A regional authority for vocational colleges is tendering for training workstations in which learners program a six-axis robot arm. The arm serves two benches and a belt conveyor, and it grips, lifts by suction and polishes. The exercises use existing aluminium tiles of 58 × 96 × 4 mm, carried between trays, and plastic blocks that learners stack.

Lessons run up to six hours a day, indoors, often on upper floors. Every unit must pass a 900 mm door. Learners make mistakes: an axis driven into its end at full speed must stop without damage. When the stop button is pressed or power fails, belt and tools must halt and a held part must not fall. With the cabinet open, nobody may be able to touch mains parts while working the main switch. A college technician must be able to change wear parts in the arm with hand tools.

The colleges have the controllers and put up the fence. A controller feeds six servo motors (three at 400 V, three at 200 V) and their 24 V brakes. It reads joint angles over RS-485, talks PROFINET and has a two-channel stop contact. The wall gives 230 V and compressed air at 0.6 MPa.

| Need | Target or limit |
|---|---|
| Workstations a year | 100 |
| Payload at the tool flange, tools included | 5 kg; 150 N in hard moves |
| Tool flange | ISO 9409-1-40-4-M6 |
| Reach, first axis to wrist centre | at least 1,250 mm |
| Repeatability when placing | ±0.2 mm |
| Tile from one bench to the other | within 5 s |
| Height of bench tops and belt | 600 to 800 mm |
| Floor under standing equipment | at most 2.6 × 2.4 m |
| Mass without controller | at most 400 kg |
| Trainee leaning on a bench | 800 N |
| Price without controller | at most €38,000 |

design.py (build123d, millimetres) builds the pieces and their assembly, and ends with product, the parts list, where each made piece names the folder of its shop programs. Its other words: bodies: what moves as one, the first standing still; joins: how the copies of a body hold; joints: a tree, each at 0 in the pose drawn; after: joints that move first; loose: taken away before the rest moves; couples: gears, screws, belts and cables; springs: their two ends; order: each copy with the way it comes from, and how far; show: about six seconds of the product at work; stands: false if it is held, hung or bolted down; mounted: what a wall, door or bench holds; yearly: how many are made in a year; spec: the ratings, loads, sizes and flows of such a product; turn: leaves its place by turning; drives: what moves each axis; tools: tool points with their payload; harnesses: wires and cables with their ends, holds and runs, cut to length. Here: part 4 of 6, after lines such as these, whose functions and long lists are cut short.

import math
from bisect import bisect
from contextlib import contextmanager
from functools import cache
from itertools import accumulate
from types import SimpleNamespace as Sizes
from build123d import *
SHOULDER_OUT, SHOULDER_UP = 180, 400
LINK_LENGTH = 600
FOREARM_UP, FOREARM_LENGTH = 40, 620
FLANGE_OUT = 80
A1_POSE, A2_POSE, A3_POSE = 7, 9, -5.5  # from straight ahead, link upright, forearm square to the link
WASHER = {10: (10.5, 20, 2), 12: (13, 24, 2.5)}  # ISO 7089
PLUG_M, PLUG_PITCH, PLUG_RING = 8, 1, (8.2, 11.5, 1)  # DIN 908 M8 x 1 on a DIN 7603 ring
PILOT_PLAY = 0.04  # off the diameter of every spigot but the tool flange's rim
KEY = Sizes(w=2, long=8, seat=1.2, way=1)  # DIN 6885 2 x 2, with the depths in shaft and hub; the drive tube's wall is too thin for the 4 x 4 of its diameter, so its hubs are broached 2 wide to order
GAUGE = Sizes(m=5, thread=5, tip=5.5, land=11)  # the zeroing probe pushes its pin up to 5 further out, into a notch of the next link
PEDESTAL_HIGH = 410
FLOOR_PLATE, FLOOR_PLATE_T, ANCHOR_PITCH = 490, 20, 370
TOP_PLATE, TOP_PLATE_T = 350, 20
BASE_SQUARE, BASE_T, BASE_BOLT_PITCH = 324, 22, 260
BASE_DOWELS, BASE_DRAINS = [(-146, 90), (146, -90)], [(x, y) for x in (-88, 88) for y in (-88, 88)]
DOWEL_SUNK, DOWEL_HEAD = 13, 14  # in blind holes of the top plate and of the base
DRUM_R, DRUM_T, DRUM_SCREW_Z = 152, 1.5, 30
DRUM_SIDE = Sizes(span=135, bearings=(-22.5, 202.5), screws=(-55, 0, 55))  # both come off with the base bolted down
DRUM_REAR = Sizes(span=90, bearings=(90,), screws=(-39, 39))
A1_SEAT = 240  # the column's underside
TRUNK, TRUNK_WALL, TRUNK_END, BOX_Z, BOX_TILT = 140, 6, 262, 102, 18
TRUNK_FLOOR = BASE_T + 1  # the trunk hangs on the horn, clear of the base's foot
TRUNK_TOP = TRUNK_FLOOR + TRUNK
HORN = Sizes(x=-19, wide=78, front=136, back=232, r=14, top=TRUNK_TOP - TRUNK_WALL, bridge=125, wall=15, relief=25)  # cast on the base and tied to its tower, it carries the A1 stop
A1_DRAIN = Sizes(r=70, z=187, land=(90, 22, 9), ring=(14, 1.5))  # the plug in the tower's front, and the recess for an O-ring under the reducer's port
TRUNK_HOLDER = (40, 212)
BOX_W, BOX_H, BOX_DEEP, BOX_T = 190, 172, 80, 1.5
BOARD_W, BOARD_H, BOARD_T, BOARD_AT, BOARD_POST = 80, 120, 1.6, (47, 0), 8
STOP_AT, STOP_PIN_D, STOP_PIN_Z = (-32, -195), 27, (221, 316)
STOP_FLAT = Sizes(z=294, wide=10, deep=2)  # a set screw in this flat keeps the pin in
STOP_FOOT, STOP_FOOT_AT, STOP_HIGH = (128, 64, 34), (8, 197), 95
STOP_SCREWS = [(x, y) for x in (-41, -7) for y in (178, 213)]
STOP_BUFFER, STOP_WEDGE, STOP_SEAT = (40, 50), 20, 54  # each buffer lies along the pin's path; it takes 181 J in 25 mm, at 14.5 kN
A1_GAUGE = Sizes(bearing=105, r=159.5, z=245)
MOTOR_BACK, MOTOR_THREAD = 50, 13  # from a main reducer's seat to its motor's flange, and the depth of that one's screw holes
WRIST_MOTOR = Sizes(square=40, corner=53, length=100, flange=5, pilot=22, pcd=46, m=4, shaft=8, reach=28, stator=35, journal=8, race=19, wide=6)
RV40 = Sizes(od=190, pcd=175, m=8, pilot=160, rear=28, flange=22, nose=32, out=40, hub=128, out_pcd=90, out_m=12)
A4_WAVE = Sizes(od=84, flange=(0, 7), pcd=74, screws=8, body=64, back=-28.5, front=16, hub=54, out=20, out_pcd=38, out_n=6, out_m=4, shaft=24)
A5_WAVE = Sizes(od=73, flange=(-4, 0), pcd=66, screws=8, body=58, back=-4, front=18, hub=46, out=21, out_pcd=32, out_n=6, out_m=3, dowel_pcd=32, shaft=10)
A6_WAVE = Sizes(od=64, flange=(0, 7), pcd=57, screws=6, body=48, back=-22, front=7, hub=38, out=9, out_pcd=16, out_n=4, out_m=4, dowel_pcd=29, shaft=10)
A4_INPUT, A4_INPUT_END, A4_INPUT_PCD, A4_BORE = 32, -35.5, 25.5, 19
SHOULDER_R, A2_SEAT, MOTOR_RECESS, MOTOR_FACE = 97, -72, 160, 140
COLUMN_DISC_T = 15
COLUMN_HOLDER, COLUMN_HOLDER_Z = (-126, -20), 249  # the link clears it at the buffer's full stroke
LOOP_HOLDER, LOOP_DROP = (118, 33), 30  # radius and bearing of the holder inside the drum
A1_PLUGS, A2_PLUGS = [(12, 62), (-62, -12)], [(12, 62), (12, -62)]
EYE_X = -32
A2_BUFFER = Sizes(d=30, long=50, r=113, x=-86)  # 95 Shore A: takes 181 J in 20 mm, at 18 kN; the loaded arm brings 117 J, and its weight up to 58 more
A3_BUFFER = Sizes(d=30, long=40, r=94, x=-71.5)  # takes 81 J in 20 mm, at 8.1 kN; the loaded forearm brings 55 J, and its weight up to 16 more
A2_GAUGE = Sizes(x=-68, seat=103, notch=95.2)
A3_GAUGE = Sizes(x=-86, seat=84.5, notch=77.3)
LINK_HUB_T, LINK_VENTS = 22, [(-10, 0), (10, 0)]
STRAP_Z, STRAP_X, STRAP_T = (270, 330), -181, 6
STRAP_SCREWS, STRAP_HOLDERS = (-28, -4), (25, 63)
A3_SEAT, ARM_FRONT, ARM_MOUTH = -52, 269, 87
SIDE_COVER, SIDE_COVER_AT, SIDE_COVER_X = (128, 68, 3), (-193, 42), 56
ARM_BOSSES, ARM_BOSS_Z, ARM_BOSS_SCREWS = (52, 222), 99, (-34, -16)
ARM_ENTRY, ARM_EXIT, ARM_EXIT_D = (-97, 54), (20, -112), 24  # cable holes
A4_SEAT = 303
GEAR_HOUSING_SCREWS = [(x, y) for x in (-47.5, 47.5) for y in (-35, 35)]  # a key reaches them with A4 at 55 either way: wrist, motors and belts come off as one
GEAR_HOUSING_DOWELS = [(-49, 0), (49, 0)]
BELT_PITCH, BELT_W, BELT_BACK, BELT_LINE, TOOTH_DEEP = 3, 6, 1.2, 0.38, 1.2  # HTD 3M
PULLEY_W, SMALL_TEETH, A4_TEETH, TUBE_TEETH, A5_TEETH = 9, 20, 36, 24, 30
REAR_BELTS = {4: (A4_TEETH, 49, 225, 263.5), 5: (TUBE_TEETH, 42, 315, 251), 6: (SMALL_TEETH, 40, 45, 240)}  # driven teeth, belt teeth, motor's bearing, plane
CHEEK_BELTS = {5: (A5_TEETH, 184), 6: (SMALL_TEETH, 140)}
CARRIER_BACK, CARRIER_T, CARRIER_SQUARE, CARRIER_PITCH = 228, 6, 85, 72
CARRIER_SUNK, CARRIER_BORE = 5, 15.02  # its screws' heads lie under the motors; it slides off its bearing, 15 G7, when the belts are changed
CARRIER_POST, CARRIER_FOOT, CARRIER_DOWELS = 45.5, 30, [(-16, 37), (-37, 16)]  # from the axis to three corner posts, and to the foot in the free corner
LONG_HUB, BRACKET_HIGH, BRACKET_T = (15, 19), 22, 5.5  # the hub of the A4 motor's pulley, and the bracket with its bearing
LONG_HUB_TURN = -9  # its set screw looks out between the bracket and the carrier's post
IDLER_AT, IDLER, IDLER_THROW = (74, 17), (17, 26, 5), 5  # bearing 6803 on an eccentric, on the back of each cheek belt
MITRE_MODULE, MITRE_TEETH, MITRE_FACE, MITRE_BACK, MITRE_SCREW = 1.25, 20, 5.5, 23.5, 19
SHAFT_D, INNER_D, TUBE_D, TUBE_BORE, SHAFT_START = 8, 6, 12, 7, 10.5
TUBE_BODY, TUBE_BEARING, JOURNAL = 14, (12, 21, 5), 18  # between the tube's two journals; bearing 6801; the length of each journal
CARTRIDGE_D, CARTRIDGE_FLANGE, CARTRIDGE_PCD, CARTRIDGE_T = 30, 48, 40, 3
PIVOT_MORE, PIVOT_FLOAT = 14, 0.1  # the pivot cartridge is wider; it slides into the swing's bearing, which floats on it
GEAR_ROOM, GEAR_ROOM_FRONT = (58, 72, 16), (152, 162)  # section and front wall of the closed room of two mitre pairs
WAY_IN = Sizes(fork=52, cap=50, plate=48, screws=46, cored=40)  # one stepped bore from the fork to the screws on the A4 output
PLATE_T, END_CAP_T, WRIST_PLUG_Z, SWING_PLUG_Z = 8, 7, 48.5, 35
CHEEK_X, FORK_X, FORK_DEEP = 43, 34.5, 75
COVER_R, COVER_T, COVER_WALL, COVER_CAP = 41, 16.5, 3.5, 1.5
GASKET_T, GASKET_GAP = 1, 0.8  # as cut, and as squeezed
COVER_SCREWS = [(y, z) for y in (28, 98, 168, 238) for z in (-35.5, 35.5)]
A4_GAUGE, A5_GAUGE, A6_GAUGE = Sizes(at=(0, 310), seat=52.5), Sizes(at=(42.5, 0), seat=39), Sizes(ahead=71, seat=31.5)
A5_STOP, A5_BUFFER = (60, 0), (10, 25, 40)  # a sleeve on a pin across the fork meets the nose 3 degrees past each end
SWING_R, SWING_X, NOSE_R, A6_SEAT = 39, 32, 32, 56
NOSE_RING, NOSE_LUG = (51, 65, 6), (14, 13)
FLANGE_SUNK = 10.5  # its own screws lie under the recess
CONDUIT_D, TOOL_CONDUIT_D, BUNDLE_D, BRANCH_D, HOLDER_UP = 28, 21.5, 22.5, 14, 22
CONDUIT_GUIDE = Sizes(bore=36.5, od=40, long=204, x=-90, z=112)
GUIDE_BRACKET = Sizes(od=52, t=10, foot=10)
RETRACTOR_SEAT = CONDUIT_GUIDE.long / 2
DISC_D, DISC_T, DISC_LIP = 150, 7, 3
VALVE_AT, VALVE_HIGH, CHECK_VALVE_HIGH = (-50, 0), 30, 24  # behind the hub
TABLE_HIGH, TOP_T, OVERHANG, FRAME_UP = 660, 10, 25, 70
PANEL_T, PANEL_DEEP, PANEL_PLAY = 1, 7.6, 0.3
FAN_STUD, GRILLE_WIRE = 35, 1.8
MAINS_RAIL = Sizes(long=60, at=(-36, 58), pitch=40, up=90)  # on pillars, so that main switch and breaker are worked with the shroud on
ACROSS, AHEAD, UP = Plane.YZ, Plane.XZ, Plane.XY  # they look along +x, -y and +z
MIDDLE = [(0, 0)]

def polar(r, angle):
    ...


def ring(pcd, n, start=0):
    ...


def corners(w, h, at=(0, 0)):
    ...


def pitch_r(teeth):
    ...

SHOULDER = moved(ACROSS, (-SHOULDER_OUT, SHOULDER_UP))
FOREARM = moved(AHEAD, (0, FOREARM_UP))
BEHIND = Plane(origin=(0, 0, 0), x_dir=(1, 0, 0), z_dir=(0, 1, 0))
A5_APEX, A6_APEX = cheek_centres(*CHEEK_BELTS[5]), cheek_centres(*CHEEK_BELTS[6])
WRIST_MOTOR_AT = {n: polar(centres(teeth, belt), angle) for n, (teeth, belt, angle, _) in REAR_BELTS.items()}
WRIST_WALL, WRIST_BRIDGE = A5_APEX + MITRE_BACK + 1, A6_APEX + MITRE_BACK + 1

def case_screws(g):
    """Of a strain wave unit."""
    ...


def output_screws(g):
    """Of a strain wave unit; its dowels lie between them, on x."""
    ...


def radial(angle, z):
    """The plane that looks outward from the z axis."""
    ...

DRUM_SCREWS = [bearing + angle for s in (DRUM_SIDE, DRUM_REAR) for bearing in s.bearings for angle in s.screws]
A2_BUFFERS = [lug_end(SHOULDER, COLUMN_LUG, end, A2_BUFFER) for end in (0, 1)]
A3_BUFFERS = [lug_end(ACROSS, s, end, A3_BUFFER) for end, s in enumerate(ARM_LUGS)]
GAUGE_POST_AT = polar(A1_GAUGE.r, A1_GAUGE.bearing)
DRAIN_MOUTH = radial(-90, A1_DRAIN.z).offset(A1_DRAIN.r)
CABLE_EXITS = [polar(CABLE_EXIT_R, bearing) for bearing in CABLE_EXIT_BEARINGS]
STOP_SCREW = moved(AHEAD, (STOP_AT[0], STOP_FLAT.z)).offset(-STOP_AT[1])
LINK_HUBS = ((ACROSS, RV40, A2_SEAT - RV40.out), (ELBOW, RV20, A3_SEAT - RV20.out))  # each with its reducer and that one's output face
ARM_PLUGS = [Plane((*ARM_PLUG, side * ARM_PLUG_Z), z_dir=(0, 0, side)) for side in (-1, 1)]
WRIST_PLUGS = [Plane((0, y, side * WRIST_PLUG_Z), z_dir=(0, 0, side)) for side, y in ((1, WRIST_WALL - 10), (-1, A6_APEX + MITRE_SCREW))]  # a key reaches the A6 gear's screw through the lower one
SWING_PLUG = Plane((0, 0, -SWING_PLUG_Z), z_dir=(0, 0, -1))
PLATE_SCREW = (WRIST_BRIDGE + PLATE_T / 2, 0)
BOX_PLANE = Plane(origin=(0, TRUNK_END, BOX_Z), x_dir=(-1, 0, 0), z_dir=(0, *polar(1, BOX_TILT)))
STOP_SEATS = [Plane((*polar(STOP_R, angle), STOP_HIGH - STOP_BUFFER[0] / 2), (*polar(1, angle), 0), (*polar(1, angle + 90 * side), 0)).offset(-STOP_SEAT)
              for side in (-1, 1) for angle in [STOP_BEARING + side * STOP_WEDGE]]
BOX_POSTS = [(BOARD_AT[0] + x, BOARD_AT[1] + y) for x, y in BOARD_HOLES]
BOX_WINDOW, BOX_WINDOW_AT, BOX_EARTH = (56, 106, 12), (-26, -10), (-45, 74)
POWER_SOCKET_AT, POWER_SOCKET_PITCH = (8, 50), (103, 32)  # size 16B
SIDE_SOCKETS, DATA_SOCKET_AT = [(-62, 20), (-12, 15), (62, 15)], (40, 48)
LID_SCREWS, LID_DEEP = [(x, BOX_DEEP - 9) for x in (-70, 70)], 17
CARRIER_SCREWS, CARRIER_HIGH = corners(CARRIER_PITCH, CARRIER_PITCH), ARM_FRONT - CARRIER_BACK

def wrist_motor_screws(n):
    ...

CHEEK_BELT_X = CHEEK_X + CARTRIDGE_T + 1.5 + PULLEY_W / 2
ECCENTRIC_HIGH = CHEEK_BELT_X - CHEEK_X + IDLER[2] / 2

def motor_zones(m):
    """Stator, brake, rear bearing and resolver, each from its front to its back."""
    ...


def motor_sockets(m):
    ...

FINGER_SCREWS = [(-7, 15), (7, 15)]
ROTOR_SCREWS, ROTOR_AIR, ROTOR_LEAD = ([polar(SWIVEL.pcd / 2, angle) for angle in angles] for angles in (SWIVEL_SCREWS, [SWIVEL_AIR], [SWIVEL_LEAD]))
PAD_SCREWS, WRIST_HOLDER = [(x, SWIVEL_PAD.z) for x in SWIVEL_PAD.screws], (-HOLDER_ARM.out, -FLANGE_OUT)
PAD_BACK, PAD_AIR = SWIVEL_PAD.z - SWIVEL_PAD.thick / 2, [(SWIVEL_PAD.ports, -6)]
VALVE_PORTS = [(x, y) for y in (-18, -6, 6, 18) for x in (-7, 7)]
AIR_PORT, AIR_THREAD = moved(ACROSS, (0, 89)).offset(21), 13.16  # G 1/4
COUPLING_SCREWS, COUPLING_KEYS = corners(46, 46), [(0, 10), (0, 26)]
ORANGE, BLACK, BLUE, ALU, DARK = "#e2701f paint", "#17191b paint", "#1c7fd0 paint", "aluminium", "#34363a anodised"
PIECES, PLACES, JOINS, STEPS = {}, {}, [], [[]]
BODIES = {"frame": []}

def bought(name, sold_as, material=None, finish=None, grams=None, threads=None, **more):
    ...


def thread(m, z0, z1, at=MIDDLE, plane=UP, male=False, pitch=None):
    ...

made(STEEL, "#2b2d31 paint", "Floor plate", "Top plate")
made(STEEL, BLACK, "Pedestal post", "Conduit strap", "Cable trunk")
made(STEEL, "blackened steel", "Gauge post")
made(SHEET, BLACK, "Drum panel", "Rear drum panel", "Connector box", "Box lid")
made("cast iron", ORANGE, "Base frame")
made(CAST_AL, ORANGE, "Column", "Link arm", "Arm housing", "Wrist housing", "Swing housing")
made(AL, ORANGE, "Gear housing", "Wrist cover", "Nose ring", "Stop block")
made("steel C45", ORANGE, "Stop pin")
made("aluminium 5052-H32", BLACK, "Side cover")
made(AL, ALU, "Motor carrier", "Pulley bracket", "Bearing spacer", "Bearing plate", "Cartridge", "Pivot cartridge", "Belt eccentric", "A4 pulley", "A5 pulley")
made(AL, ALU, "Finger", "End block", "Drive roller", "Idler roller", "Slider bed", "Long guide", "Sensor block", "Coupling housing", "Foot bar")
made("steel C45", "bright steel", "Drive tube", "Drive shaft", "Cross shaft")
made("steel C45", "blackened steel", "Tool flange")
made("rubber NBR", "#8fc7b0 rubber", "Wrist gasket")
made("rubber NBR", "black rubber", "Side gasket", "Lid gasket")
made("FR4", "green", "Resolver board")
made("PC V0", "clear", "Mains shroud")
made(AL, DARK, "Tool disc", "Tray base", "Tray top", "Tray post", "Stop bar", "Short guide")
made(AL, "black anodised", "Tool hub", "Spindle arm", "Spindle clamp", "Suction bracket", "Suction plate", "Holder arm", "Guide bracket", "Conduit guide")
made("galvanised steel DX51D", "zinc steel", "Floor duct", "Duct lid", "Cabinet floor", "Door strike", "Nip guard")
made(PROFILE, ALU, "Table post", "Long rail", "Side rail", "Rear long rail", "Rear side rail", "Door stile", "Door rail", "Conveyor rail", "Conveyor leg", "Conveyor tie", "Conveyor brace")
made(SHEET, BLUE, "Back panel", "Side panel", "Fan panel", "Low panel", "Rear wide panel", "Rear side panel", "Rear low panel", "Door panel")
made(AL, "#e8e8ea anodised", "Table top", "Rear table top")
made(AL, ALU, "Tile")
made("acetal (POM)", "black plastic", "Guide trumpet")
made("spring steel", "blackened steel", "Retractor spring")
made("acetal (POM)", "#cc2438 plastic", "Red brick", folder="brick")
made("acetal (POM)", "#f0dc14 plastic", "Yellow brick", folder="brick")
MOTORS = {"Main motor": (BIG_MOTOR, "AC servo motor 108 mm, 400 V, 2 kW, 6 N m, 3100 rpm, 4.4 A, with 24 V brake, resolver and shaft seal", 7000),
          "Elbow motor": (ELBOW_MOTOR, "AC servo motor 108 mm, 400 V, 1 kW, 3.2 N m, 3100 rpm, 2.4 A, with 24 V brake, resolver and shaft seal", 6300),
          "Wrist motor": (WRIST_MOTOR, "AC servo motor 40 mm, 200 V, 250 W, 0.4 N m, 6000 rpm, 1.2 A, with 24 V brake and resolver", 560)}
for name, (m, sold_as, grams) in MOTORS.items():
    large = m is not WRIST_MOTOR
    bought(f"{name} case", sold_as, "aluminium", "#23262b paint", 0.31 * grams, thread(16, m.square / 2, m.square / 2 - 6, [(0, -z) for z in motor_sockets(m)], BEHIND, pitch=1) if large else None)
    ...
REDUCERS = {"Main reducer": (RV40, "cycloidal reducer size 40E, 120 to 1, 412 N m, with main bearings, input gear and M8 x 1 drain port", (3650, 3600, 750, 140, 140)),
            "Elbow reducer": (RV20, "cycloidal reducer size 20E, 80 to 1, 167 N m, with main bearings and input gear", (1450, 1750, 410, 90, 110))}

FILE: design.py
for name, (g, sold_as, (case, carrier, disc, crank, race)) in REDUCERS.items():
    bought(f"{name} case", sold_as, "alloy steel", ORANGE, case)
    bought(f"{name} carrier", sold_as, "alloy steel", "grey steel", carrier,
           thread(g.out_m, g.out, g.out - 1.6 * g.out_m, ring(g.out_pcd, 6)) + thread(PLUG_M, g.out, g.out - 10, pitch=PLUG_PITCH) * (g is RV40))
    for part, finish, grams in (("disc", "ground steel", disc), ("crank", "blackened steel", crank), ("bearing", "bright steel", race), ("input gear", "blackened steel", 130)):
        bought(f"{name} {part}", sold_as, "hardened steel", finish, grams)
    bought(f"{name} seal", sold_as, "rubber NBR", "black rubber", 15)
WAVES = {"A4 reducer": (A4_WAVE, "strain wave reducer, wrist unit 84 with through bore 19, 50 to 1, 16 N m", 840),
         "A5 reducer": (A5_WAVE, "strain wave reducer, flat unit 17 with input shaft, 50 to 1, 16 N m", 450),
         "A6 reducer": (A6_WAVE, "strain wave reducer, unit 14 with input shaft, 50 to 1, 7 N m", 420)}
for name, (g, sold_as, grams) in WAVES.items():
    bought(f"{name} housing", sold_as, "alloy steel", ORANGE if g is A6_WAVE else "grey steel", 0.57 * grams)
    bought(f"{name} output", sold_as, "alloy steel", "bright steel", 0.25 * grams, thread(g.out_m, g.out, g.out - 8, output_screws(g)))
    bought(f"{name} rollers", sold_as, "bearing steel", "ground steel", 0.02 * grams)
    bought(f"{name} wave generator", sold_as, "alloy steel", "blackened steel", 0.16 * grams, thread(3, A4_INPUT_END, A4_INPUT_END + 5, ring(A4_INPUT_PCD, 4)) if g is A4_WAVE else None)
BEARINGS = {"F688": (8, 16, 5, 18), "F696": (6, 15, 5, 17), "6701": (12, 18, 4), "6702": (15, 21, 4), "6801": TUBE_BEARING, "6803": IDLER, "6806": (30, 42, 7), "6001": (12, 28, 8)}
for name, (d, od, wide, *_) in BEARINGS.items():
    for part, share in (("outer", 0.0026), ("inner", 0.0018)):
        bought(f"Bearing {name} {part} ring", f"sealed ball bearing {name}-2RS, {d} x {od} x {wide}", "bearing steel", "ground steel", round(share * (od * od - d * d) * wide, 1))
HUB_BORES = {hole: f"bore {hole} H7 with keyway {KEY.w} JS9 x {KEY.way} deep" + ", broached to order from a plain hub" * (hole == TUBE_D) for hole in (INNER_D, SHAFT_D, TUBE_D)}
for name, hole in (("Mitre gear", SHAFT_D), ("Shaft mitre gear", INNER_D), ("Tube mitre gear", TUBE_D)):
    bought(name, f"bevel gear, mitre, module 1.25, 20 teeth, hardened, {HUB_BORES[hole]}", "hardened steel", "blackened steel", 24, thread(3, hole / 2, 10, [(0, MITRE_SCREW)], ACROSS))
for name, teeth, hole, grams in (("Small pulley", SMALL_TEETH, SHAFT_D, 6), ("Shaft pulley", SMALL_TEETH, INNER_D, 6), ("Tube pulley", TUBE_TEETH, TUBE_D, 8)):
    bought(name, f"timing pulley HTD 3M, {teeth} teeth, 6 mm belt, {HUB_BORES[hole]}", "aluminium", ALU, grams, thread(3, hole / 2, int(pitch_r(teeth)), plane=ACROSS))
bought("Motor pulley", f"timing pulley HTD 3M, 20 teeth, 6 mm belt, one flange, {HUB_BORES[SHAFT_D]}", "aluminium", ALU, 5, PIECES["Small pulley"]["threads"])
bought("Long pulley", f"timing pulley HTD 3M, 20 teeth, 6 mm belt, one flange, {HUB_BORES[SHAFT_D]}, long hub 15 k6", "aluminium", ALU, 11, thread(3, 4, 7.5, [(0, -LONG_HUB[1])], ACROSS))
bought("Key", "parallel key DIN 6885 A, 2 x 2 x 8", "steel", "bright steel", 0.25)
bought("Tube seal", "rotary lip seal 6 x 10 x 2, NBR", "rubber NBR", "black rubber", 0.2)
for name, d in (("Gear room cap", WAY_IN.cap), ("Fork cap", WAY_IN.fork)):
    bought(name, f"sealing end cap {d} x {END_CAP_T}, NBR on steel", "rubber NBR", "black rubber", 14)
bought("Cover plug", "blind rubber grommet for a 12 mm hole", "rubber NBR", "black rubber", 1)
for name, teeth in [(f"A{n} motor belt", b[1]) for n, b in REAR_BELTS.items()] + [(f"A{n} wrist belt", b[1]) for n, b in CHEEK_BELTS.items()]:
    bought(name, f"timing belt HTD 3M, 6 wide, endless, {BELT_PITCH * teeth} long", "rubber", "black rubber", round(teeth / 22), flexible=True)
bought("Motor O-ring", "O-ring 92 x 2, NBR", "rubber NBR", "black rubber", 1)
bought("Main O-ring", "O-ring 156 x 2, NBR", "rubber NBR", "black rubber", 2)
bought("Elbow O-ring", "O-ring 116 x 2, NBR", "rubber NBR", "black rubber", 1.5)
bought("Drain O-ring", "O-ring 10 x 2, NBR", "rubber NBR", "black rubber", 0.15)
bought("Angled socket", "M17 angled motor socket, turnable", "zinc", "#23262b paint", 55, thread(16, 0, -5, male=True, pitch=1) + thread(17, 20, 28, [(0, 25)], ACROSS, True, 1))
bought("Motor plug", "M17 cable plug", "brass", "nickel", 60, thread(17, 0, 8, pitch=1))
bought("Oil plug", "screw plug DIN908 M8x1, steel, hexagon socket 4", "steel", "zinc steel", 5, thread(PLUG_M, -1, -8, male=True, pitch=PLUG_PITCH))
bought("Plug ring", "flat sealing ring DIN 7603 8 x 11.5 x 1, copper, for M8", "copper", "copper", 0.5)
for m in WASHER:
    bought(f"Washer M{m}", f"ISO7089 M{m}", finish=ORANGE)
bought("Zeroing gauge", "gauge cartridge M5 with sprung pin and cap", "steel", "blackened steel", 4, thread(GAUGE.m, 0, -GAUGE.thread, male=True))
bought("Stop buffer", f"polyurethane buffer {STOP_BUFFER[0]} x {STOP_BUFFER[1]}, stud M8", "polyurethane", "white plastic", 95, thread(8, 0, -10, male=True))
for name, b, grams in (("Shoulder buffer", A2_BUFFER, 95), ("Elbow buffer", A3_BUFFER, 48)):
    bought(name, f"polyurethane buffer {b.d} x {b.long}, stud M8", "polyurethane", "black plastic", grams, thread(8, 0, -10, male=True))
bought("Wrist buffer", "hollow polyurethane buffer 25 x 10 x 40", "polyurethane", "black plastic", 20)
bought("Buffer dowel", "hardened dowel pin 10 m6 x 80, steel, ISO 8734", "hardened steel", "ground steel", 49)
for m, grams in ((16, 90), (10, 20)):
    bought(f"Floor anchor M{m}", f"concrete anchor with hexagon flange head, size {m}", "steel", "zinc steel", grams)
bought("Eye bolt", "eye bolt DIN580 M10, 230 kg", "steel", ORANGE, 110, thread(10, 0, -17, male=True))
bought("Base dowel", "locating pin 10, round, with tapered nose", "hardened steel", "ground steel", 15)
bought("Diamond dowel", "locating pin 10, diamond, with tapered nose", "hardened steel", "ground steel", 12)
bought("Output dowel", "ISO2338 4x10")
bought("Housing dowel", "ISO2338 5x12")
bought("Housing diamond pin", "locating pin 5 x 12, diamond", "hardened steel", "ground steel", 1.5)
bought("Tool diamond pin", "locating pin 6 x 20, diamond", "hardened steel", "ground steel", 3.5)
bought("Shroud pillar", "hexagon standoff M5 x 150, male and female", "steel", "zinc steel", 62, thread(5, 0, -8, male=True) + thread(5, 150, 136))
bought("Loop pillar", "hexagon standoff M5 x 30, male and female", "steel", "zinc steel", 18, thread(5, 0, -8, male=True) + thread(5, 30, 16))
bought("Board standoff", "STANDOFF M3x8")
bought("Tapping screw", "TAPPING 2.9x6.5")
bought("Cable gland", "GLAND M16")
bought("Gland nut", "panel nut M16 x 1.5", "brass", "nickel", 3, thread(16, 0, 3, pitch=1.5))
for m in (4, 5, 6):
    bought(f"Nut M{m}", f"ISO4032 M{m}")
bought("Bundle holder", "cable clamp 23 with hinged lid, one screw", "PA6", "black plastic", 10)
bought("Conduit holder", "conduit holder NW 21 with hinged lid, one screw", "PA6", "black plastic", 12)
bought("Tool conduit holder", "conduit holder NW 16 with hinged lid, one screw", "PA6", "black plastic", 10)
bought("Retractor ring", "two-part clamp ring for corrugated conduit NW 16", "PA6", "black plastic", 4)
bought("Conduit bush", "conduit bush NW 21 with strain relief, for a 36 mm hole", "TPE", "black plastic", 14)
bought("Cable bush", "slit cable bush 15 with strain relief, for a 36 mm hole", "TPE", "black plastic", 20)
bought("Cable sleeve", "ribbed rubber grommet sleeve for a 24 mm hole", "rubber", "black rubber", 4)
bought("Edge guard", "rubber grommet strip for 1.5 mm sheet", "rubber", "black rubber", 5)
bought("Power socket", "heavy-duty bulkhead socket 16B, 40 poles, earth and screen clamps, 500 V 16 A", "aluminium", "#9aa39f paint", 240)
bought("Service socket", "M12 panel socket with cap", "brass", "nickel", 25, thread(12, 0, -8, male=True, pitch=1))
bought("Service socket nut", "panel nut M12 x 1", "brass", "nickel", 2, thread(12, 0, 3, pitch=1))
bought("Data socket", "M23 panel socket, 12 poles", "brass", "nickel", 50, thread(20, 0, -8, male=True, pitch=1) + thread(23, 11, 19, male=True, pitch=1))
bought("Data socket nut", "panel nut M20 x 1", "brass", "nickel", 4.5, thread(20, 0, 3, pitch=1))
bought("Data plug", "M23 angled plug, 12 poles", "brass", "nickel", 130, thread(23, 0, 9, pitch=1))
bought("Gripper body", "parallel gripper, double-acting air cylinder, bore 20, stroke 10, 42 N, with a closing spring that keeps 25 N without air, and two magnetic switches", "aluminium", ALU, 200, thread(5, -21, -15, [(0, 26), (0, 42)], ACROSS))
bought("Gripper jaw", PIECES["Gripper body"]["bought"], "steel", "blackened steel", 25, thread(4, 6, 13, FINGER_SCREWS, ACROSS))
bought("Air spindle", "air motor spindle 32 mm, 0.5 MPa, 80 L/min, 50 W, 3000 rpm", "aluminium", "#6fa8dc paint", 240, thread(5, -32, -24))
bought("Spindle arbor", PIECES["Air spindle"]["bought"], "steel", "blackened steel", 70, thread(6, 94, 80))
bought("Backing pad", "backing pad 68 mm", "PA6", "black plastic", 35)
bought("Polishing disc", "felt polishing disc 68 x 6, self-adhesive", "felt", "#c4c8c6 felt", 8)
FEED_THROUGH = "rotary feed-through, bore 67, with its own bearing: one air way M5 for 8 bar, flat slip ring of 10 ways for 24 V 2 A, M12 socket and lead"

bought("Feed-through stator", FEED_THROUGH, "aluminium", "black anodised", 230, thread(4, HOLDER_UP, HOLDER_UP - 11, PAD_SCREWS, AHEAD) + thread(5, PAD_BACK, PAD_BACK + 6, PAD_AIR))
bought("Feed-through rotor", FEED_THROUGH, "aluminium", "black anodised", 110, thread(4, -DISC_LIP, -DISC_LIP - 6, ROTOR_SCREWS) + thread(5, -DISC_LIP, -DISC_LIP - 5, ROTOR_AIR))
bought("Suction cup", "vacuum pad SP20-M5, silicone, one fold, 11 N", "silicone", "#d8d8d8 rubber", 5, thread(5, 0, -4, male=True))
for name, hose in (("Air fitting", 4), ("Large air fitting", 6)):
    bought(name, f"one-touch air connector M5, hose {hose}", "brass", "nickel", hose, thread(5, 0, -4, male=True))
bought("Valve island", "valve island 24 V 3 W: bistable 5/2 valve with two coils, three normally closed 3/2 valves for ejector, blow-off and spindle, ejector with check valve and vacuum switch, two inputs",
       "aluminium", "#3a3d42 paint", 165, thread(5, VALVE_HIGH, VALVE_HIGH - 8, VALVE_PORTS))
bought("Check valve", "one-touch air connector M5 with non-return valve, hose 6, free towards the thread", "brass", "nickel", 10, thread(5, 0, -4, male=True))
bought("Slot nut", "T-slot nut, slot 8, M5", "steel", "zinc steel", 7, thread(5, 2, -4.5))
bought("Twin slot nut", "T-slot nut bar, slot 8, 2 x M5 at 40", "steel", "zinc steel", 22, thread(5, 2, -4.5, [(0, -20), (0, 20)]))
bought("Castor nut", "T-slot nut, slot 8, M8", "steel", "zinc steel", 6, thread(8, 2, -4.5))
bought("Levelling foot", "levelling foot 68 mm, M8 x 60, with lock nut", "steel", "zinc steel", 130, thread(8, FRAME_UP, FRAME_UP + 15, male=True))
bought("Anchor foot", "bolt-down levelling foot 70 mm, M8 x 60, with lock nut", "steel", "zinc steel", 150, thread(8, FRAME_UP, FRAME_UP + 15, male=True))
bought("Castor", "stem castor 50 mm, M8", "steel", "zinc steel", 110, thread(8, 0, 9, male=True))
bought("Castor wheel", "stem castor 50 mm, M8", "PA6", "black plastic", 40)
bought("Hinge post leaf", "profile hinge 30/40, 70 high", "zinc", "zinc", 60)
bought("Hinge door leaf", "profile hinge 30/40, 70 high", "zinc", "zinc", 50)
bought("Handle", "bow handle, 120 between holes", "PA6", "black plastic", 55)
bought("Door catch", "magnetic double door catch for slot 8, 2 x 40 N", "PA6", "black plastic", 35)
bought("Fan frame", "axial fan with brushless motor, 120 square, 24 V 3 W", "PBT", "black plastic", 100)
bought("Fan rotor", "axial fan with brushless motor, 120 square, 24 V 3 W", "PBT", "#4a3a32 plastic", 50)
bought("Fan grille", "wire finger guard 120", "steel", "chrome", 40)
bought("Fan stud", f"self-clinching stud M4 x {FAN_STUD} with flush head", "steel", BLUE, 3, thread(4, PANEL_T + 1, FAN_STUD, male=True))  # coated with its panel
bought("Earth stud", "earth stud M5 with hardened toothed flange 18, lock washer and nut", "steel", "zinc steel", 10, thread(5, 0, -8.5, male=True))
bought("DIN rail", "top-hat rail 35 x 7.5, 400 long", "steel", "zinc steel", 130)
RAIL_UNITS = {"Power supply": ("rail power supply 230 V to 24 V 5 A, 120 W, with fuse", (40, 125, 115), -115, 600),
              "Main switch": ("two-pole switch-disconnector 230 V 16 A for rail, padlockable", (18, 81, 75), -18, 90),
              "Breaker": ("circuit breaker 230 V 6 A with 30 mA residual-current trip", (36, 81, 75), 9, 200),
              "Output fuse": ("fuse terminal with a quick-acting 1 A fuse, 5 x 20, and a through terminal", (12, 60, 50), 178, 25),
              "Stop relay": ("two-channel safety relay 24 V, three safety contacts of 6 A", (45, 100, 110), -67, 280),
              "PLC": ("PLC 24 V with PROFINET port, 14 inputs, 10 outputs on a supply of their own", (110, 100, 80), 16, 420),
              "Terminal strip": ("terminal blocks 2.5 mm2, 10 ways in two rails, with fuses of 4, 1.25, 1 and 1 A", (52, 60, 50), 102, 90), "Stepper driver": ("stepper driver 24 V 3 A for rail", (34, 110, 85), 152, 260)}
for name, (sold_as, _, _, grams) in RAIL_UNITS.items():
    bought(name, sold_as, "PC V0", "red plastic" if name == "Main switch" else "grey plastic", grams)
bought("Mains rail", f"top-hat rail 35 x 7.5, {MAINS_RAIL.long} long", "steel", "zinc steel", 20)
bought("Rail pillar", f"hexagon standoff M5 x {MAINS_RAIL.up}, male and female", "steel", "zinc steel", 58, thread(5, 0, -8, male=True) + thread(5, MAINS_RAIL.up, MAINS_RAIL.up - 14))
bought("Air regulator", "filter regulator with gauge and foot, 0.5 MPa", "aluminium", "grey plastic", 320, thread(AIR_THREAD, 0, -10, plane=AIR_PORT, pitch=1.337))
bought("Dump valve", "3/2 solenoid exhaust valve, 24 V 2 W, normally closed, with soft start and silencer", "aluminium", "grey plastic", 210, thread(AIR_THREAD, 0, -8, plane=AIR_PORT, male=True, pitch=1.337))
bought("Conveyor belt", "PVC conveyor belt 126 x 2, endless", "PVC", "#2f8a4c plastic", 900, flexible=True)
bought("Light sensor", "light barrier M5, beam 2 across, 24 V, one end", "brass", "nickel", 6, thread(5, -10, 0, male=True))
bought("Coupling", "set-screw shaft coupling 12 to 12, 30 x 30", "aluminium", ALU, 45, thread(5, 6, 15, COUPLING_KEYS, AHEAD))
for name, material, finish, grams in (("Gear head", "aluminium", ALU, 450), ("Conveyor motor", "steel", BLACK, 1100), ("Motor end cap", "aluminium", ALU, 70), ("Gear shaft", "steel", "bright steel", 65)):
    bought(name, "geared stepper motor 57 mm, 24 V 2.8 A, planetary 5 to 1, 6 N m", material, finish, grams)

# ================================================================ places and order of assembly
# Every screw, set screw and nut of the arm and the tool head goes in with medium threadlocker, which "joins" does not list
SCREWS, PAINTED_OVER = {}, [(8, 35), (6, 30), (12, 40), (12, 60), (10, 35)]
OVER = Rot(180, 0, 0)


def on(frame, plane=UP, z=0, at=MIDDLE, flip=False, turn=0):
    """Places on a plane of a frame; flipped ones look the other way."""
    return [frame * plane.location * Pos(*p, z) * Rot(180 * flip, 0, 0) * Rot(0, 0, turn) for p in at]


def point(frame, *p):
    return [round(v, 4) for v in (frame * Pos(*p)).position]


def way(frame, *d):
    return [round(v, 6) for v in ((frame * Pos(*d)).position - frame.position)]


def add_copies(name, owner, places):
    places = places if isinstance(places, list) else [places]
    first = len(PLACES.setdefault(name, []))
    PLACES[name] += places
    names = [f"{name}-{first + k + 1}" for k in range(len(places))]
    BODIES.setdefault(owner, []).extend(names)
    return names


def place_of(copy):
    name, _, n = copy.rpartition("-")
    return PLACES[name][int(n) - 1]


def step(copies, side=(0, 0, 1), travel=150, frame=None, **how):
    """The copies come in from `side` of the frame, which is their own unless given; a list of sides is a path."""
    frame = frame or place_of(copies[0])
    move = {} if how else {"path": [way(frame, *leg) for leg in side]} if isinstance(side, list) else {"from": way(frame, *side), "travel": travel}
    STEPS[-1].append({"put": copies, **move, **how})


def put(name, owner, places, side=(0, 0, 1), travel=150, frame=None, join=None, **how):
    copies = add_copies(name, owner, places)
    step(copies, side, travel, frame, **how)
    JOINS.extend([copy, *join] for copy in copies if join)
    return copies[0]


def screw(m, long, owner, places, kind="ISO4762", side=(0, 0, 1), travel=150, frame=None):
    name = {"ISO4762": "Cap screw", "ISO7380": "Button screw", "ISO10642": "Countersunk screw", "ISO4026": "Set screw"}[kind] + f" M{m}x{long}"
    SCREWS[name] = (kind, m, long)
    bought(name, f"{kind} M{m}x{long}", finish="zinc steel" if kind == "ISO10642" or m == 16 or (kind, m) == ("ISO7380", 8) else ORANGE if (m, long) in PAINTED_OVER else None)
    return put(name, owner, places, side, travel, frame)


@contextmanager
def group(name, frame, side=(0, 0, 1), travel=300):
    """What is built aside, and then comes in as one."""
    STEPS.append([])
    yield
    steps = STEPS.pop()
    STEPS[-1].append({"group": name, "steps": steps})
    step(["@" + name], side, travel, frame)


def bearing(size, place, outer, inner, side=(0, 0, -1), frame=None, travel=150, bonded=False):
    """outer, inner: (body, the copy that the ring is pressed to, or None if it slides). bonded: the shaft slides into the inner ring, with retaining compound."""
    rings = [add_copies(f"Bearing {size} {part} ring", owner, place)[0] for part, (owner, _) in (("outer", outer), ("inner", inner))]
    step(rings, side, travel, frame)
    JOINS.extend([copy, to, how] for copy, (_, to), how in zip(rings, (outer, inner), ("press", "glue" if bonded else "press")) if to)


def shaft_key(owner, place, shaft, z=0, side=(1, 0, 0), travel=20):
    put("Key", owner, place * Pos(shaft / 2 - KEY.seat, 0, z), side, travel)


def hub_screw(owner, place, shaft, z=0, travel=30):
    screw(3, 3, owner, on(place, ACROSS, shaft / 2 - KEY.seat + KEY.w + 3, [(0, z)]), "ISO4026", travel=travel)


def wheel(name, owner, place, shaft, z=0, side=(0, 0, 1), travel=150, key=True):
    """A pulley or gear, its key, and the set screw on that. The shafts of motors and reducers come with their keys."""
    if key:
        shaft_key(owner, place, shaft, z, [(3, 0, 0), [travel * v for v in side]])
    with group(f"{name} {len(PLACES.get(name, [])) + 1} with screw", place, side, travel):
        copy = put(name, owner, place)
        hub_screw(owner, place, shaft, z)
    return copy


def motor(name, owner, rotor, place, turn=0):
    m = MOTORS[name][0]
    copies = [add_copies(f"{name} {part}", owner, place)[0] for part in ("case", "stator", "brake", "resolver") + ("seal",) * (m is not WRIST_MOTOR)]
    copies += add_copies(f"{name} bearing", owner, [place * Pos(0, 0, z) for z in (-2, motor_zones(m)[2][0])])
    step(copies + add_copies(f"{name} rotor", rotor, place * Rot(0, 0, turn)), (0, 0, -1))


def main_motor(axis, name, reducer, owner, seat_at, plugs, travel=260):
    """Motor, input gear and sockets, behind a reducer's seat."""
    m, place = MOTORS[name][0], seat_at * Pos(0, 0, -MOTOR_BACK)
    with group(f"{axis} motor", place, (0, 0, -1), travel):
        motor(name, owner, f"{axis} rotor", place)
        put("Motor O-ring", owner, place * Pos(0, 0, 3))
        put(f"{reducer} input gear", f"{axis} rotor", place)
        screw(6, 16, f"{axis} rotor", place * Pos(0, 0, m.reach + 5))
        sockets = on(place, BEHIND, m.square / 2, [(0, -z) for z in motor_sockets(m)], turn=plugs)
        put("Angled socket", owner, sockets)
    screw(8, 25, owner, on(place, UP, -m.flange, ring(m.pcd, 4, 45), True), travel=travel)
    put("Motor plug", owner, [on(s, ACROSS, 20, [(0, 25)])[0] for s in sockets], travel=25)


def main_reducer(axis, name, case, carrier, place, o_ring, long):
    g = REDUCERS[name][0]
    with group(f"{axis} reducer", place, travel=200):
        copies = add_copies(f"{name} case", case, place) + add_copies(f"{name} seal", case, place) + add_copies(f"{name} bearing", case, [place * Pos(0, 0, z) for z in (-17, 13)])
        copies += add_copies(f"{name} carrier", carrier, place) + add_copies(f"{name} disc", carrier, [place * Pos(0, 0, z) for z in (-9, 2.5)])
        step(copies + add_copies(f"{name} crank", carrier, on(place, at=ring(0.6 * g.hub, 3))))  # cranks turn and discs wobble in their carrier
        put(o_ring, case, place * Pos(0, 0, -6.4), (0, 0, -1))
    screw(g.m, long, case, on(place, UP, g.flange, ring(g.pcd, 16, 11.25)))


def holder(owner, places, name="Conduit holder"):
    put(name, owner, places)
    screw(5, 10, owner, [p * Pos(0, 0, 3.5) for p in places], "ISO7380")


def link_bolts(plane, gear, face, long):
    """Washers spread the bolts' full preload over the aluminium."""
    places = on(LINK, plane, face - LINK_HUB_T, ring(gear.out_pcd, 6), True)
    put(f"Washer M{gear.out_m}", "link", places)
    screw(gear.out_m, long, "link", [p * Pos(0, 0, WASHER[gear.out_m][2]) for p in places])


def dowel_pair(at, tight_in):
    """A round pin locates the gear housing, and a diamond pin clocks it."""
    (x0, y0), (x1, y1) = at
    for name, spot in zip(("Housing dowel", "Housing diamond pin"), at):
        put(name, "arm", on(DRIVE, UP, ARM_FRONT - 6, [spot], turn=math.degrees(math.atan2(y1 - y0, x1 - x0))), join=(tight_in, "press"))


def oil_plug(owner, places):
    put("Plug ring", owner, places, travel=300)
    put("Oil plug", owner, [p * Pos(0, 0, PLUG_RING[2]) for p in places], travel=300)


def earth_stud(places, sheet):
    put("Earth stud", "frame", places)
    put("Nut M5", "frame", [p * Pos(0, 0, -sheet) * OVER for p in places], travel=12)


def drum_panels(name, s):
    for bearing in s.bearings:
        put(name, "frame", BASE * Rot(0, 0, bearing), [(16, 0, 0), (0, 0, 18), (300, 0, 0)])
        for angle in s.screws:
            screw(4, 10, "frame", on(BASE, radial(bearing + angle, DRUM_SCREW_Z), DRUM_R), "ISO7380")


FLOOR = Location()
BASE = Pos(0, 0, PEDESTAL_HIGH)
BOX = BASE * BOX_PLANE.location
COLUMN = BASE * Rot(0, 0, A1_POSE)
LINK = COLUMN * Pos(0, -SHOULDER_OUT, SHOULDER_UP) * Rot(A2_POSE, 0, 0)
ARM = LINK * Pos(0, 0, LINK_LENGTH) * Rot(A3_POSE, 0, 0)
DRIVE = ARM * FOREARM.location
WRIST = ARM * Pos(0, -FOREARM_LENGTH, FOREARM_UP)
TOOL = on(WRIST, AHEAD, FLANGE_OUT)[0]
A1_AT = on(COLUMN, UP, A1_SEAT, flip=True, turn=180)[0]
A2_AT = on(COLUMN, SHOULDER, A2_SEAT, flip=True)[0]
A3_AT = on(ARM, ACROSS, A3_SEAT, flip=True)[0]

# ---------------------------------------------------------------- pedestal, base and A1
put("Floor plate", "frame", FLOOR)
put("Pedestal post", "frame", Pos(0, 0, FLOOR_PLATE_T), join=("Floor plate-1", "weld"))  # MAG fillet welds
put("Top plate", "frame", Pos(0, 0, PEDESTAL_HIGH - TOP_PLATE_T), join=("Pedestal post-1", "weld"))
put("Floor anchor M16", "frame", on(FLOOR, at=corners(ANCHOR_PITCH, ANCHOR_PITCH)))
for name, (x, y) in zip(("Base dowel", "Diamond dowel"), BASE_DOWELS):
    put(name, "frame", on(BASE, UP, -DOWEL_SUNK, [(x, y)], turn=math.degrees(math.atan2(y, x))), join=("Top plate-1", "press"))
with group("base and column", BASE):
    put("Column", "column", COLUMN)
    put("Stop pin", "column", on(COLUMN, UP, STOP_PIN_Z[0], [STOP_AT]), (0, 0, -1))
    screw(8, 20, "column", on(COLUMN, STOP_SCREW, STOP_PIN_D / 2 - STOP_FLAT.deep + 20), "ISO4026")
    main_reducer("A1", "Main reducer", "column", "frame", A1_AT, "Main O-ring", 35)
    put("Loop pillar", "column", on(COLUMN, UP, A1_SEAT, [polar(*LOOP_HOLDER)], True, -LOOP_HOLDER[1]))
    holder("column", [PLACES["Loop pillar"][0] * Pos(0, 0, LOOP_DROP)], "Bundle holder")
    with group("base", BASE, (0, 0, -1)):
        put("Base frame", "frame", BASE)
        drum_panels("Rear drum panel", DRUM_REAR)
        put("Gauge post", "frame", on(BASE, UP, HORN.top, [GAUGE_POST_AT], turn=A1_GAUGE.bearing), join=("Base frame-1", "press"))
        oil_plug("frame", on(BASE, DRAIN_MOUTH))
        put("Drain O-ring", "frame", on(BASE, UP, A1_SEAT - RV40.out - A1_DRAIN.ring[1]))
    screw(12, 40, "frame", on(BASE, UP, A1_SEAT - RV40.out - LINK_HUB_T, ring(RV40.out_pcd, 6), True), travel=260)
screw(16, 40, "frame", on(BASE, UP, BASE_T, corners(BASE_BOLT_PITCH, BASE_BOLT_PITCH)), travel=100)
with group("connector box", BASE, (0, 1, 0)):
    put("Cable trunk", "frame", BASE)
    put("Connector box", "frame", BOX, join=("Cable trunk-1", "weld"))  # TIG, all round
    put("Bundle holder", "frame", on(BASE, UP, TRUNK_FLOOR + TRUNK_WALL, [TRUNK_HOLDER]), (0, -1, 0))
    screw(5, 10, "frame", PLACES["Bundle holder"][-1] * Pos(0, 0, 3.5), "ISO7380", [(0, 0, 60), (0, -150, 0)])
    put("Edge guard", "frame", on(BOX, at=[BOX_WINDOW_AT]), join=("Connector box-1", "snap"))
    earth_stud(on(BOX, UP, BOX_T, [BOX_EARTH]), BOX_T)
    put("Board standoff", "frame", on(BOX, at=BOX_POSTS), join=("Connector box-1", "press"))
    put("Resolver board", "frame", on(BOX, UP, BOARD_POST, [BOARD_AT]))
    screw(3, 6, "frame", on(BOX, UP, BOARD_POST + BOARD_T, BOX_POSTS))
    POWER_SOCKET = on(BOX, ACROSS, -BOX_W / 2, [POWER_SOCKET_AT], True)[0]
    put("Power socket", "frame", POWER_SOCKET)
    screw(4, 10, "frame", on(POWER_SOCKET, UP, 4, corners(*POWER_SOCKET_PITCH)))
    put("Nut M4", "frame", on(POWER_SOCKET, UP, -BOX_T, corners(*POWER_SOCKET_PITCH), True), [(20, 0, 0), (0, 0, 120)], frame=BOX)
    DATA_SOCKET = on(BOX, AHEAD, -BOX_H / 2, [DATA_SOCKET_AT], True)[0]
    for name, places, inward in (("Service socket", on(BOX, ACROSS, -BOX_W / 2, SIDE_SOCKETS, True), (20, 0, 0)), ("Data socket", [DATA_SOCKET], (0, -12, 0))):
        put(name, "frame", places)
        put(name + " nut", "frame", [p * Pos(0, 0, -BOX_T) * OVER for p in places], [inward, (0, 0, 120)], frame=BOX)
STOP = BASE * Pos(0, 0, TRUNK_TOP)
put("Stop block", "frame", STOP)
screw(12, 60, "frame", on(STOP, UP, STOP_FOOT[2], STOP_SCREWS))  # through the trunk's roof, 20 deep into the horn
for face in STOP_SEATS:
    put("Stop buffer", "frame", on(STOP, face))
put("Zeroing gauge", "frame", on(BASE, radial(A1_GAUGE.bearing, A1_GAUGE.z), A1_GAUGE.r))
oil_plug("column", on(COLUMN, UP, A1_SEAT + MOTOR_BACK, A1_PLUGS))
oil_plug("column", on(COLUMN, SHOULDER, A2_SEAT + MOTOR_BACK, A2_PLUGS))
put("Eye bolt", "column", on(COLUMN, UP, SHOULDER_UP + SHOULDER_R - 3, [(EYE_X, -SHOULDER_OUT)]))
COLUMN_RIM = A1_SEAT + COLUMN_DISC_T - 2
for face in A2_BUFFERS:
    put("Shoulder buffer", "column", on(COLUMN, face), [12 * face.z_dir, (-150, 0, 0)], frame=COLUMN)
for name, at in zip(("Cable bush", "Conduit bush"), CABLE_EXITS):
    put(name, "column", on(COLUMN, UP, COLUMN_RIM, [at]), join=("Column-1", "press"))  # bushes and sleeves hold by their soft barbs
holder("column", on(COLUMN, UP, COLUMN_HOLDER_Z, [COLUMN_HOLDER], turn=-20))

# ---------------------------------------------------------------- A2 and A3; a carrier is turned to its link's bolt holes
main_reducer("A2", "Main reducer", "column", "link", A2_AT, "Main O-ring", 35)
oil_plug("link", on(A2_AT, UP, RV40.out))  # A2 drains through the column, so its reducer's port is shut
put("Link arm", "link", LINK, (-1, 0, 0), 200)
link_bolts(*LINK_HUBS[0], 40)
put("Zeroing gauge", "link", on(LINK, UP, A2_GAUGE.seat, [(A2_GAUGE.x, 0)]))
STRAPS = on(LINK, ACROSS, STRAP_X, [(0, z) for z in STRAP_Z], True)
put("Conduit strap", "link", STRAPS)
screw(5, 16, "link", [s * Pos(y, 0, STRAP_T) for s in STRAPS for y in STRAP_SCREWS])
for name, y in zip(("Conduit holder", "Tool conduit holder"), STRAP_HOLDERS):
    holder("link", [s * Pos(y, 0, STRAP_T) for s in STRAPS], name)
with group("arm housing", ARM, (1, 0, 0)):
    put("Arm housing", "arm", ARM)
    for face in A3_BUFFERS:
        put("Elbow buffer", "arm", on(ARM, face))
    main_reducer("A3", "Elbow reducer", "arm", "link", A3_AT, "Elbow O-ring", 30)
link_bolts(*LINK_HUBS[1], 35)
for name, first, turn in (("Main reducer", 0, A1_POSE), ("Main reducer", 1, -A2_POSE), ("Elbow reducer", 0, A3_POSE)):
    centre = PLACES[f"{name} case"][first]
    for part, n in (("carrier", 1), ("disc", 2), ("crank", 3)):
        for k in range(first * n, first * n + n):
            PLACES[f"{name} {part}"][k] = centre * Rot(0, 0, turn) * centre.inverse() * PLACES[f"{name} {part}"][k]
main_motor("A1", "Main motor", "Main reducer", "column", A1_AT, 180, 320)
main_motor("A2", "Main motor", "Main reducer", "column", A2_AT, 20)
main_motor("A3", "Elbow motor", "Elbow reducer", "arm", A3_AT, 180)
for mouth in ARM_PLUGS:
    oil_plug("arm", on(ARM, mouth))
put("Zeroing gauge", "arm", on(ARM, UP, A3_GAUGE.seat, [(A3_GAUGE.x, 0)]))
put("Conduit bush", "arm", on(ARM, ACROSS, -53, [ARM_ENTRY], True), join=("Arm housing-1", "press"))
put("Cable sleeve", "arm", on(ARM, UP, -36, [ARM_EXIT], True), join=("Arm housing-1", "press"))
ARM_GUIDE = on(ARM, AHEAD, sum(ARM_BOSSES) / 2, [(CONDUIT_GUIDE.x, CONDUIT_GUIDE.z)])[0]
for u in ARM_BOSSES:
    put("Guide bracket", "arm", on(ARM, AHEAD, u - GUIDE_BRACKET.t / 2, [(CONDUIT_GUIDE.x, CONDUIT_GUIDE.z)]), frame=ARM)
    screw(5, 16, "arm", on(ARM, UP, ARM_BOSS_Z + GUIDE_BRACKET.foot, [(x, -u) for x in ARM_BOSS_SCREWS]))
with group("retractor tube", ARM_GUIDE, travel=250):
    put("Conduit guide", "arm", ARM_GUIDE)
    put("Guide trumpet", "arm", on(ARM_GUIDE, UP, RETRACTOR_SEAT), join=("Conduit guide-1", "press"))
    put("Retractor spring", "arm", on(ARM_GUIDE, UP, RETRACTOR_SEAT, flip=True), travel=250)
dowel_pair(GEAR_HOUSING_DOWELS, "Arm housing-1")

# ---------------------------------------------------------------- wrist drive: A4 unit, nested shafts, three motors and belts
A4_AT = DRIVE * Pos(0, 0, A4_SEAT)
A4_PULLEY = DRIVE * Pos(0, 0, REAR_BELTS[4][3])
TUBE = on(WRIST, BEHIND, A5_APEX, turn=180)[0]
SHAFT = on(WRIST, BEHIND, A6_APEX, turn=90)[0]
WRIST_MOTORS = {n: on(DRIVE, UP, CARRIER_BACK, [WRIST_MOTOR_AT[n]], turn=angle - 45)[0] for n, (_, _, angle, _) in REAR_BELTS.items()}
PULLEY_PLACES, MOTOR_PULLEYS = {n: place * Pos(0, 0, REAR_BELTS[n][3] - CARRIER_BACK) for n, place in WRIST_MOTORS.items()}, {}
PULLEY_PLACES[4] *= Rot(0, 0, LONG_HUB_TURN)


def motor_belt(n):
    """The endless belt is dropped over the shafts' free rear ends, and laid slack round its driven pulley."""
    _, _, angle, plane = REAR_BELTS[n]
    put(f"A{n} motor belt", "arm", on(DRIVE, UP, plane, turn=angle), in_place="wound")


def tension(n):
    """The motor is drawn out in its slots and screwed fast; the belt is plucked through the carrier's open side."""
    screw(4, 16, "arm", on(DRIVE, UP, CARRIER_BACK - WRIST_MOTOR.flange, wrist_motor_screws(n), True))
    for x, y in wrist_motor_screws(n) * (n != 4):
        put("Nut M4", "arm", on(DRIVE, UP, CARRIER_BACK + CARRIER_T, [(x, y)]), [(0, 0, 8), (x, y, 0)], frame=DRIVE)


# Built from the gear housing backward: shafts and bearings, then belts, carrier and motors. To change the belts, motors and carrier come off backward, and the wrist stays shut
with group("wrist drive", DRIVE, travel=250):
    put("Gear housing", "arm", DRIVE * Pos(0, 0, ARM_FRONT))
    with group("A4 unit", DRIVE):
        step([add_copies(f"A4 reducer {part}", owner, A4_AT)[0] for part, owner in (("housing", "arm"), ("rollers", "arm"), ("output", "wrist"), ("wave generator", "A4 input"))])
        with group("tube bearing", DRIVE):
            put("Bearing spacer", "wrist", TUBE * Pos(0, 0, MITRE_BACK), join=("A4 reducer output-1", "press"))
            bearing("6801", TUBE * Pos(0, 0, MITRE_BACK), ("wrist", "Bearing spacer-1"), ("A5 tube", "Drive tube-1"), bonded=True)
    screw(3, 14, "arm", on(A4_AT, UP, A4_WAVE.flange[1], case_screws(A4_WAVE)))
    with group("drive tube", DRIVE, (0, 0, -1)):
        put("Drive tube", "A5 tube", TUBE * Pos(0, 0, SHAFT_START))
        put("Tube seal", "A5 tube", TUBE * Pos(0, 0, SHAFT_START), (0, 0, -1), join=("Drive tube-1", "press"))
    wheel("Tube mitre gear", "A5 tube", TUBE, TUBE_D, MITRE_SCREW, (0, 0, -1))
    with group("A4 pulley", DRIVE, (0, 0, -1)):
        bearing("6701", A4_PULLEY * Pos(0, 0, -4), ("A4 input", put("A4 pulley", "A4 input", A4_PULLEY)), ("A5 tube", "Drive tube-1"), bonded=True)
    screw(3, 12, "A4 input", on(A4_PULLEY, UP, -4, ring(A4_INPUT_PCD, 4), True))
    wheel("Tube pulley", "A5 tube", TUBE * Pos(0, 0, FOREARM_LENGTH - A5_APEX - REAR_BELTS[5][3]), TUBE_D)
    with group("drive shaft", DRIVE, (0, 0, -1)):
        put("Drive shaft", "A6 shaft", SHAFT * Pos(0, 0, SHAFT_START))
        wheel("Shaft pulley", "A6 shaft", SHAFT * Pos(0, 0, FOREARM_LENGTH - A6_APEX - REAR_BELTS[6][3]) * OVER, INNER_D, side=(0, 0, -1))
        bearing("F696", on(DRIVE, UP, CARRIER_BACK + CARRIER_T + 1, flip=True)[0], ("arm", None), ("A6 shaft", "Drive shaft-1"), (0, 0, 1))
    motor_belt(4)
    BRACKET = WRIST_MOTORS[4] * Pos(0, 0, CARRIER_T) * Rot(0, 0, 45)
    with group("pulley bracket", DRIVE, (0, 0, -1)):
        bearing("6702", BRACKET * Pos(0, 0, BRACKET_HIGH - 4), ("arm", put("Pulley bracket", "arm", BRACKET)), ("A4 rotor", "Long pulley-1"), (0, 0, 1))
        MOTOR_PULLEYS[4] = put("Long pulley", "A4 rotor", PULLEY_PLACES[4])
    motor_belt(5)
    motor_belt(6)
    with group("motor carrier", DRIVE, (0, 0, -1)):
        put("Motor carrier", "arm", DRIVE * Pos(0, 0, CARRIER_BACK))
        dowel_pair(CARRIER_DOWELS, "Motor carrier-1")
    screw(4, 45, "arm", on(DRIVE, UP, CARRIER_BACK + CARRIER_SUNK, CARRIER_SCREWS, True))
    motor("Wrist motor", "arm", "A4 rotor", WRIST_MOTORS[4], LONG_HUB_TURN)
    hub_screw("A4 rotor", PULLEY_PLACES[4], SHAFT_D, -LONG_HUB[1])
    tension(4)
    for n in (5, 6):
        with group(f"A{n} motor", DRIVE, (0, 0, -1)):
            motor("Wrist motor", "arm", f"A{n} rotor", WRIST_MOTORS[n])
            MOTOR_PULLEYS[n] = wheel("Motor pulley", f"A{n} rotor", PULLEY_PLACES[n], SHAFT_D, key=False)
        tension(n)
screw(4, 35, "arm", on(DRIVE, UP, A4_SEAT - 6, GEAR_HOUSING_SCREWS))

# ---------------------------------------------------------------- wrist: three mitre pairs, two belts, A5 and A6 units
# The gear rooms of wrist and swing are shut by sealed bearings, caps and the tube's seal, and half filled with NLGI 1 gear grease
put("Wrist housing", "wrist", WRIST, (0, -1, 0), 200)
screw(4, 40, "wrist", on(WRIST, BEHIND, WRIST_WALL, output_screws(A4_WAVE), True), travel=350)
PLATE = on(WRIST, BEHIND, WRIST_BRIDGE)[0]
with group("bearing plate", PLATE, (0, 0, -1)):
    bearing("F696", SHAFT * Pos(0, 0, MITRE_BACK), ("wrist", put("Bearing plate", "wrist", PLATE)), ("A6 shaft", "Drive shaft-1"), bonded=True)
screw(5, 16, "wrist", on(WRIST, ACROSS, (WAY_IN.plate - PILOT_PLAY) / 2 + 16, [PLATE_SCREW]), "ISO4026")
with group("shaft mitre gear", SHAFT, (0, 0, -1)):
    put("Shaft mitre gear", "A6 shaft", SHAFT)
    shaft_key("A6 shaft", SHAFT, INNER_D, MITRE_SCREW, (0, 0, 1))
hub_screw("A6 shaft", SHAFT, INNER_D, MITRE_SCREW, 100)
for mouth in WRIST_PLUGS:
    oil_plug("wrist", on(WRIST, mouth))
for name, y in (("Gear room cap", GEAR_ROOM_FRONT[1] - 1), ("Fork cap", FORK_DEEP + 7.5)):
    put(name, "wrist", on(WRIST, BEHIND, y - END_CAP_T), (0, 0, -1), 250, join=("Wrist housing-1", "press"))
put("Wrist buffer", "wrist", on(WRIST, ACROSS, -A5_BUFFER[2] / 2, [A5_STOP]), (0, -1, 0), frame=WRIST, join=("Buffer dowel-1", "press"))
put("Buffer dowel", "wrist", on(WRIST, ACROSS, -40, [A5_STOP]), join=("Wrist housing-1", "press"))
A5_AT, A6_AT, A6_GEAR = on(WRIST, ACROSS, CHEEK_X, flip=True)[0], on(WRIST, AHEAD, A6_SEAT)[0], on(WRIST, AHEAD)[0]

with group("swing housing", WRIST, (0, -1, 0)):
    put("Swing housing", "swing", WRIST)
    put("Output dowel", "swing", on(A5_AT, UP, A5_WAVE.out - 5, ring(A5_WAVE.dowel_pcd, 2)), (0, 0, -1), join=("Swing housing-1", "press"))
    oil_plug("swing", on(WRIST, SWING_PLUG))
step([add_copies(f"A5 reducer {part}", owner, A5_AT)[0] for part, owner in (("housing", "wrist"), ("rollers", "wrist"), ("output", "swing"), ("wave generator", "A5 input"))], (0, 0, -1))
screw(3, 10, "wrist", on(A5_AT, UP, A5_WAVE.flange[0], case_screws(A5_WAVE), True))
screw(3, 12, "swing", on(A5_AT, UP, A5_WAVE.out + 5, output_screws(A5_WAVE)))
bearing("6806", on(WRIST, ACROSS, -SWING_X)[0], ("swing", "Swing housing-1"), ("wrist", None))  # pressed by its outer ring, through the empty seat of the pivot cartridge
CROSS, CHEEK_PULLEYS = {}, {1: [("A5 pulley", "A5 input", on(WRIST, ACROSS, CHEEK_BELT_X)[0])], -1: []}
for owner, side, y in (("A5 cross shaft", 1, A5_APEX), ("A6 cross shaft", -1, A6_APEX), ("A6 pivot shaft", -1, 0)):
    place = on(WRIST, ACROSS, 0, [(y, 0)], side < 0)[0]
    turning, pivot = place * Rot(0, 0, 180 / MITRE_TEETH), y == 0
    with group(owner, place):
        housing = put("Pivot cartridge" if pivot else "Cartridge", "wrist", place)
        shaft = f"Cross shaft-{len(CROSS) + 1}"
        for ring_at in (place * Pos(0, 0, MITRE_BACK), place * Pos(0, 0, CHEEK_X + CARTRIDGE_T + 1) * OVER):
            bearing("F688", ring_at, ("wrist", housing), (owner, shaft), bonded=True)
        put("Cross shaft", owner, turning * Pos(0, 0, SHAFT_START))
        CROSS[owner] = [wheel("Mitre gear", owner, turning, SHAFT_D, MITRE_SCREW, (0, 0, -1))]
        shaft_key(owner, turning, SHAFT_D, CHEEK_BELT_X)
    CHEEK_PULLEYS[side].append(("Small pulley", owner, turning * Pos(0, 0, CHEEK_BELT_X)))
    screw(3, 10, "wrist", on(place, UP, CHEEK_X + CARTRIDGE_T, ring(CARTRIDGE_PCD + PIVOT_MORE * pivot, 4)))
with group("A6 reducer", A6_AT):
    step([add_copies(f"A6 reducer {part}", owner, A6_AT)[0] for part, owner in (("housing", "swing"), ("rollers", "swing"), ("output", "flange"), ("wave generator", "A6 input"))])
    A6_MITRE = wheel("Mitre gear", "A6 input", A6_GEAR, SHAFT_D, MITRE_SCREW, (0, 0, -1), key=False)
put("Nose ring", "swing", A6_AT * Pos(0, 0, A6_WAVE.front))
screw(3, 20, "swing", on(A6_AT, UP, A6_WAVE.front + NOSE_RING[2], case_screws(A6_WAVE)))
with group("tool flange", TOOL):
    put("Tool flange", "flange", TOOL)
    put("Output dowel", "flange", on(A6_AT, UP, A6_WAVE.out - 5, ring(A6_WAVE.dowel_pcd, 2)), (0, 0, -1), join=("Tool flange-1", "press"))
screw(4, 10, "flange", on(TOOL, UP, -FLANGE_SUNK, output_screws(A6_WAVE)))
for plane, gauge in ((UP, A4_GAUGE), (ACROSS, A5_GAUGE)):
    put("Zeroing gauge", "wrist", on(WRIST, plane, gauge.seat, [gauge.at]))
for n, side in ((5, 1), (6, -1)):
    with group(f"A{n} belt and pulleys", WRIST, (side, 0, 0)):  # the endless belt is too short to climb a flange, so both pulleys slide on with it, before its idler
        for name, owner, place in CHEEK_PULLEYS[side]:
            CROSS.setdefault(owner, []).append(wheel(name, owner, place, SHAFT_D, key=False))
        put(f"A{n} wrist belt", "wrist", on(WRIST, ACROSS, side * CHEEK_BELT_X), in_place="wound")
    idler = on(WRIST, ACROSS, side * CHEEK_X, [IDLER_AT], side < 0)[0]
    with group(f"A{n} idler", idler):
        bearing("6803", idler * Pos(0, 0, ECCENTRIC_HIGH - IDLER[2]), (f"A{n} idler", None), ("wrist", put("Belt eccentric", "wrist", idler)), (0, 0, 1))
    screw(4, 20, "wrist", idler * Pos(IDLER_THROW, 0, ECCENTRIC_HIGH), "ISO7380")
    land = on(WRIST, ACROSS, side * CHEEK_X, flip=side < 0)[0]
    put("Wrist gasket", "wrist", land)
    cover = put("Wrist cover", "wrist", land * Pos(0, 0, GASKET_GAP))
    screw(3, 16, "wrist", on(land, UP, GASKET_GAP + COVER_T - 6, COVER_SCREWS))
    put("Cover plug", "wrist", on(land, UP, GASKET_GAP + COVER_T, [A5_GAUGE.at]), join=(cover, "snap"))
SIDE = on(ARM, ACROSS, SIDE_COVER_X, [SIDE_COVER_AT])[0]
put("Side gasket", "arm", SIDE)
put("Side cover", "arm", SIDE * Pos(0, 0, GASKET_GAP))
screw(4, 10, "arm", on(SIDE, UP, GASKET_GAP + SIDE_COVER[2], corners(SIDE_COVER[0] - 14, SIDE_COVER[1] - 14)), "ISO7380")
drum_panels("Drum panel", DRUM_SIDE)  # the cable loop has been laid and clamped by now
with group("box lid", BOX):
    put("Box lid", "frame", BOX * Pos(0, 0, BOX_DEEP + BOX_T) * OVER)
    put("Lid gasket", "frame", BOX * Pos(0, 0, BOX_DEEP) * OVER, join=("Box lid-1", "glue"))
for side in (-1, 1):
    put("Tapping screw", "frame", on(BOX, AHEAD, side * (BOX_H / 2 + BOX_T), LID_SCREWS, side < 0))
DATA_PLUG = DATA_SOCKET * Pos(0, 0, 11) * Rot(0, 0, -90)
put("Data plug", "frame", DATA_PLUG)
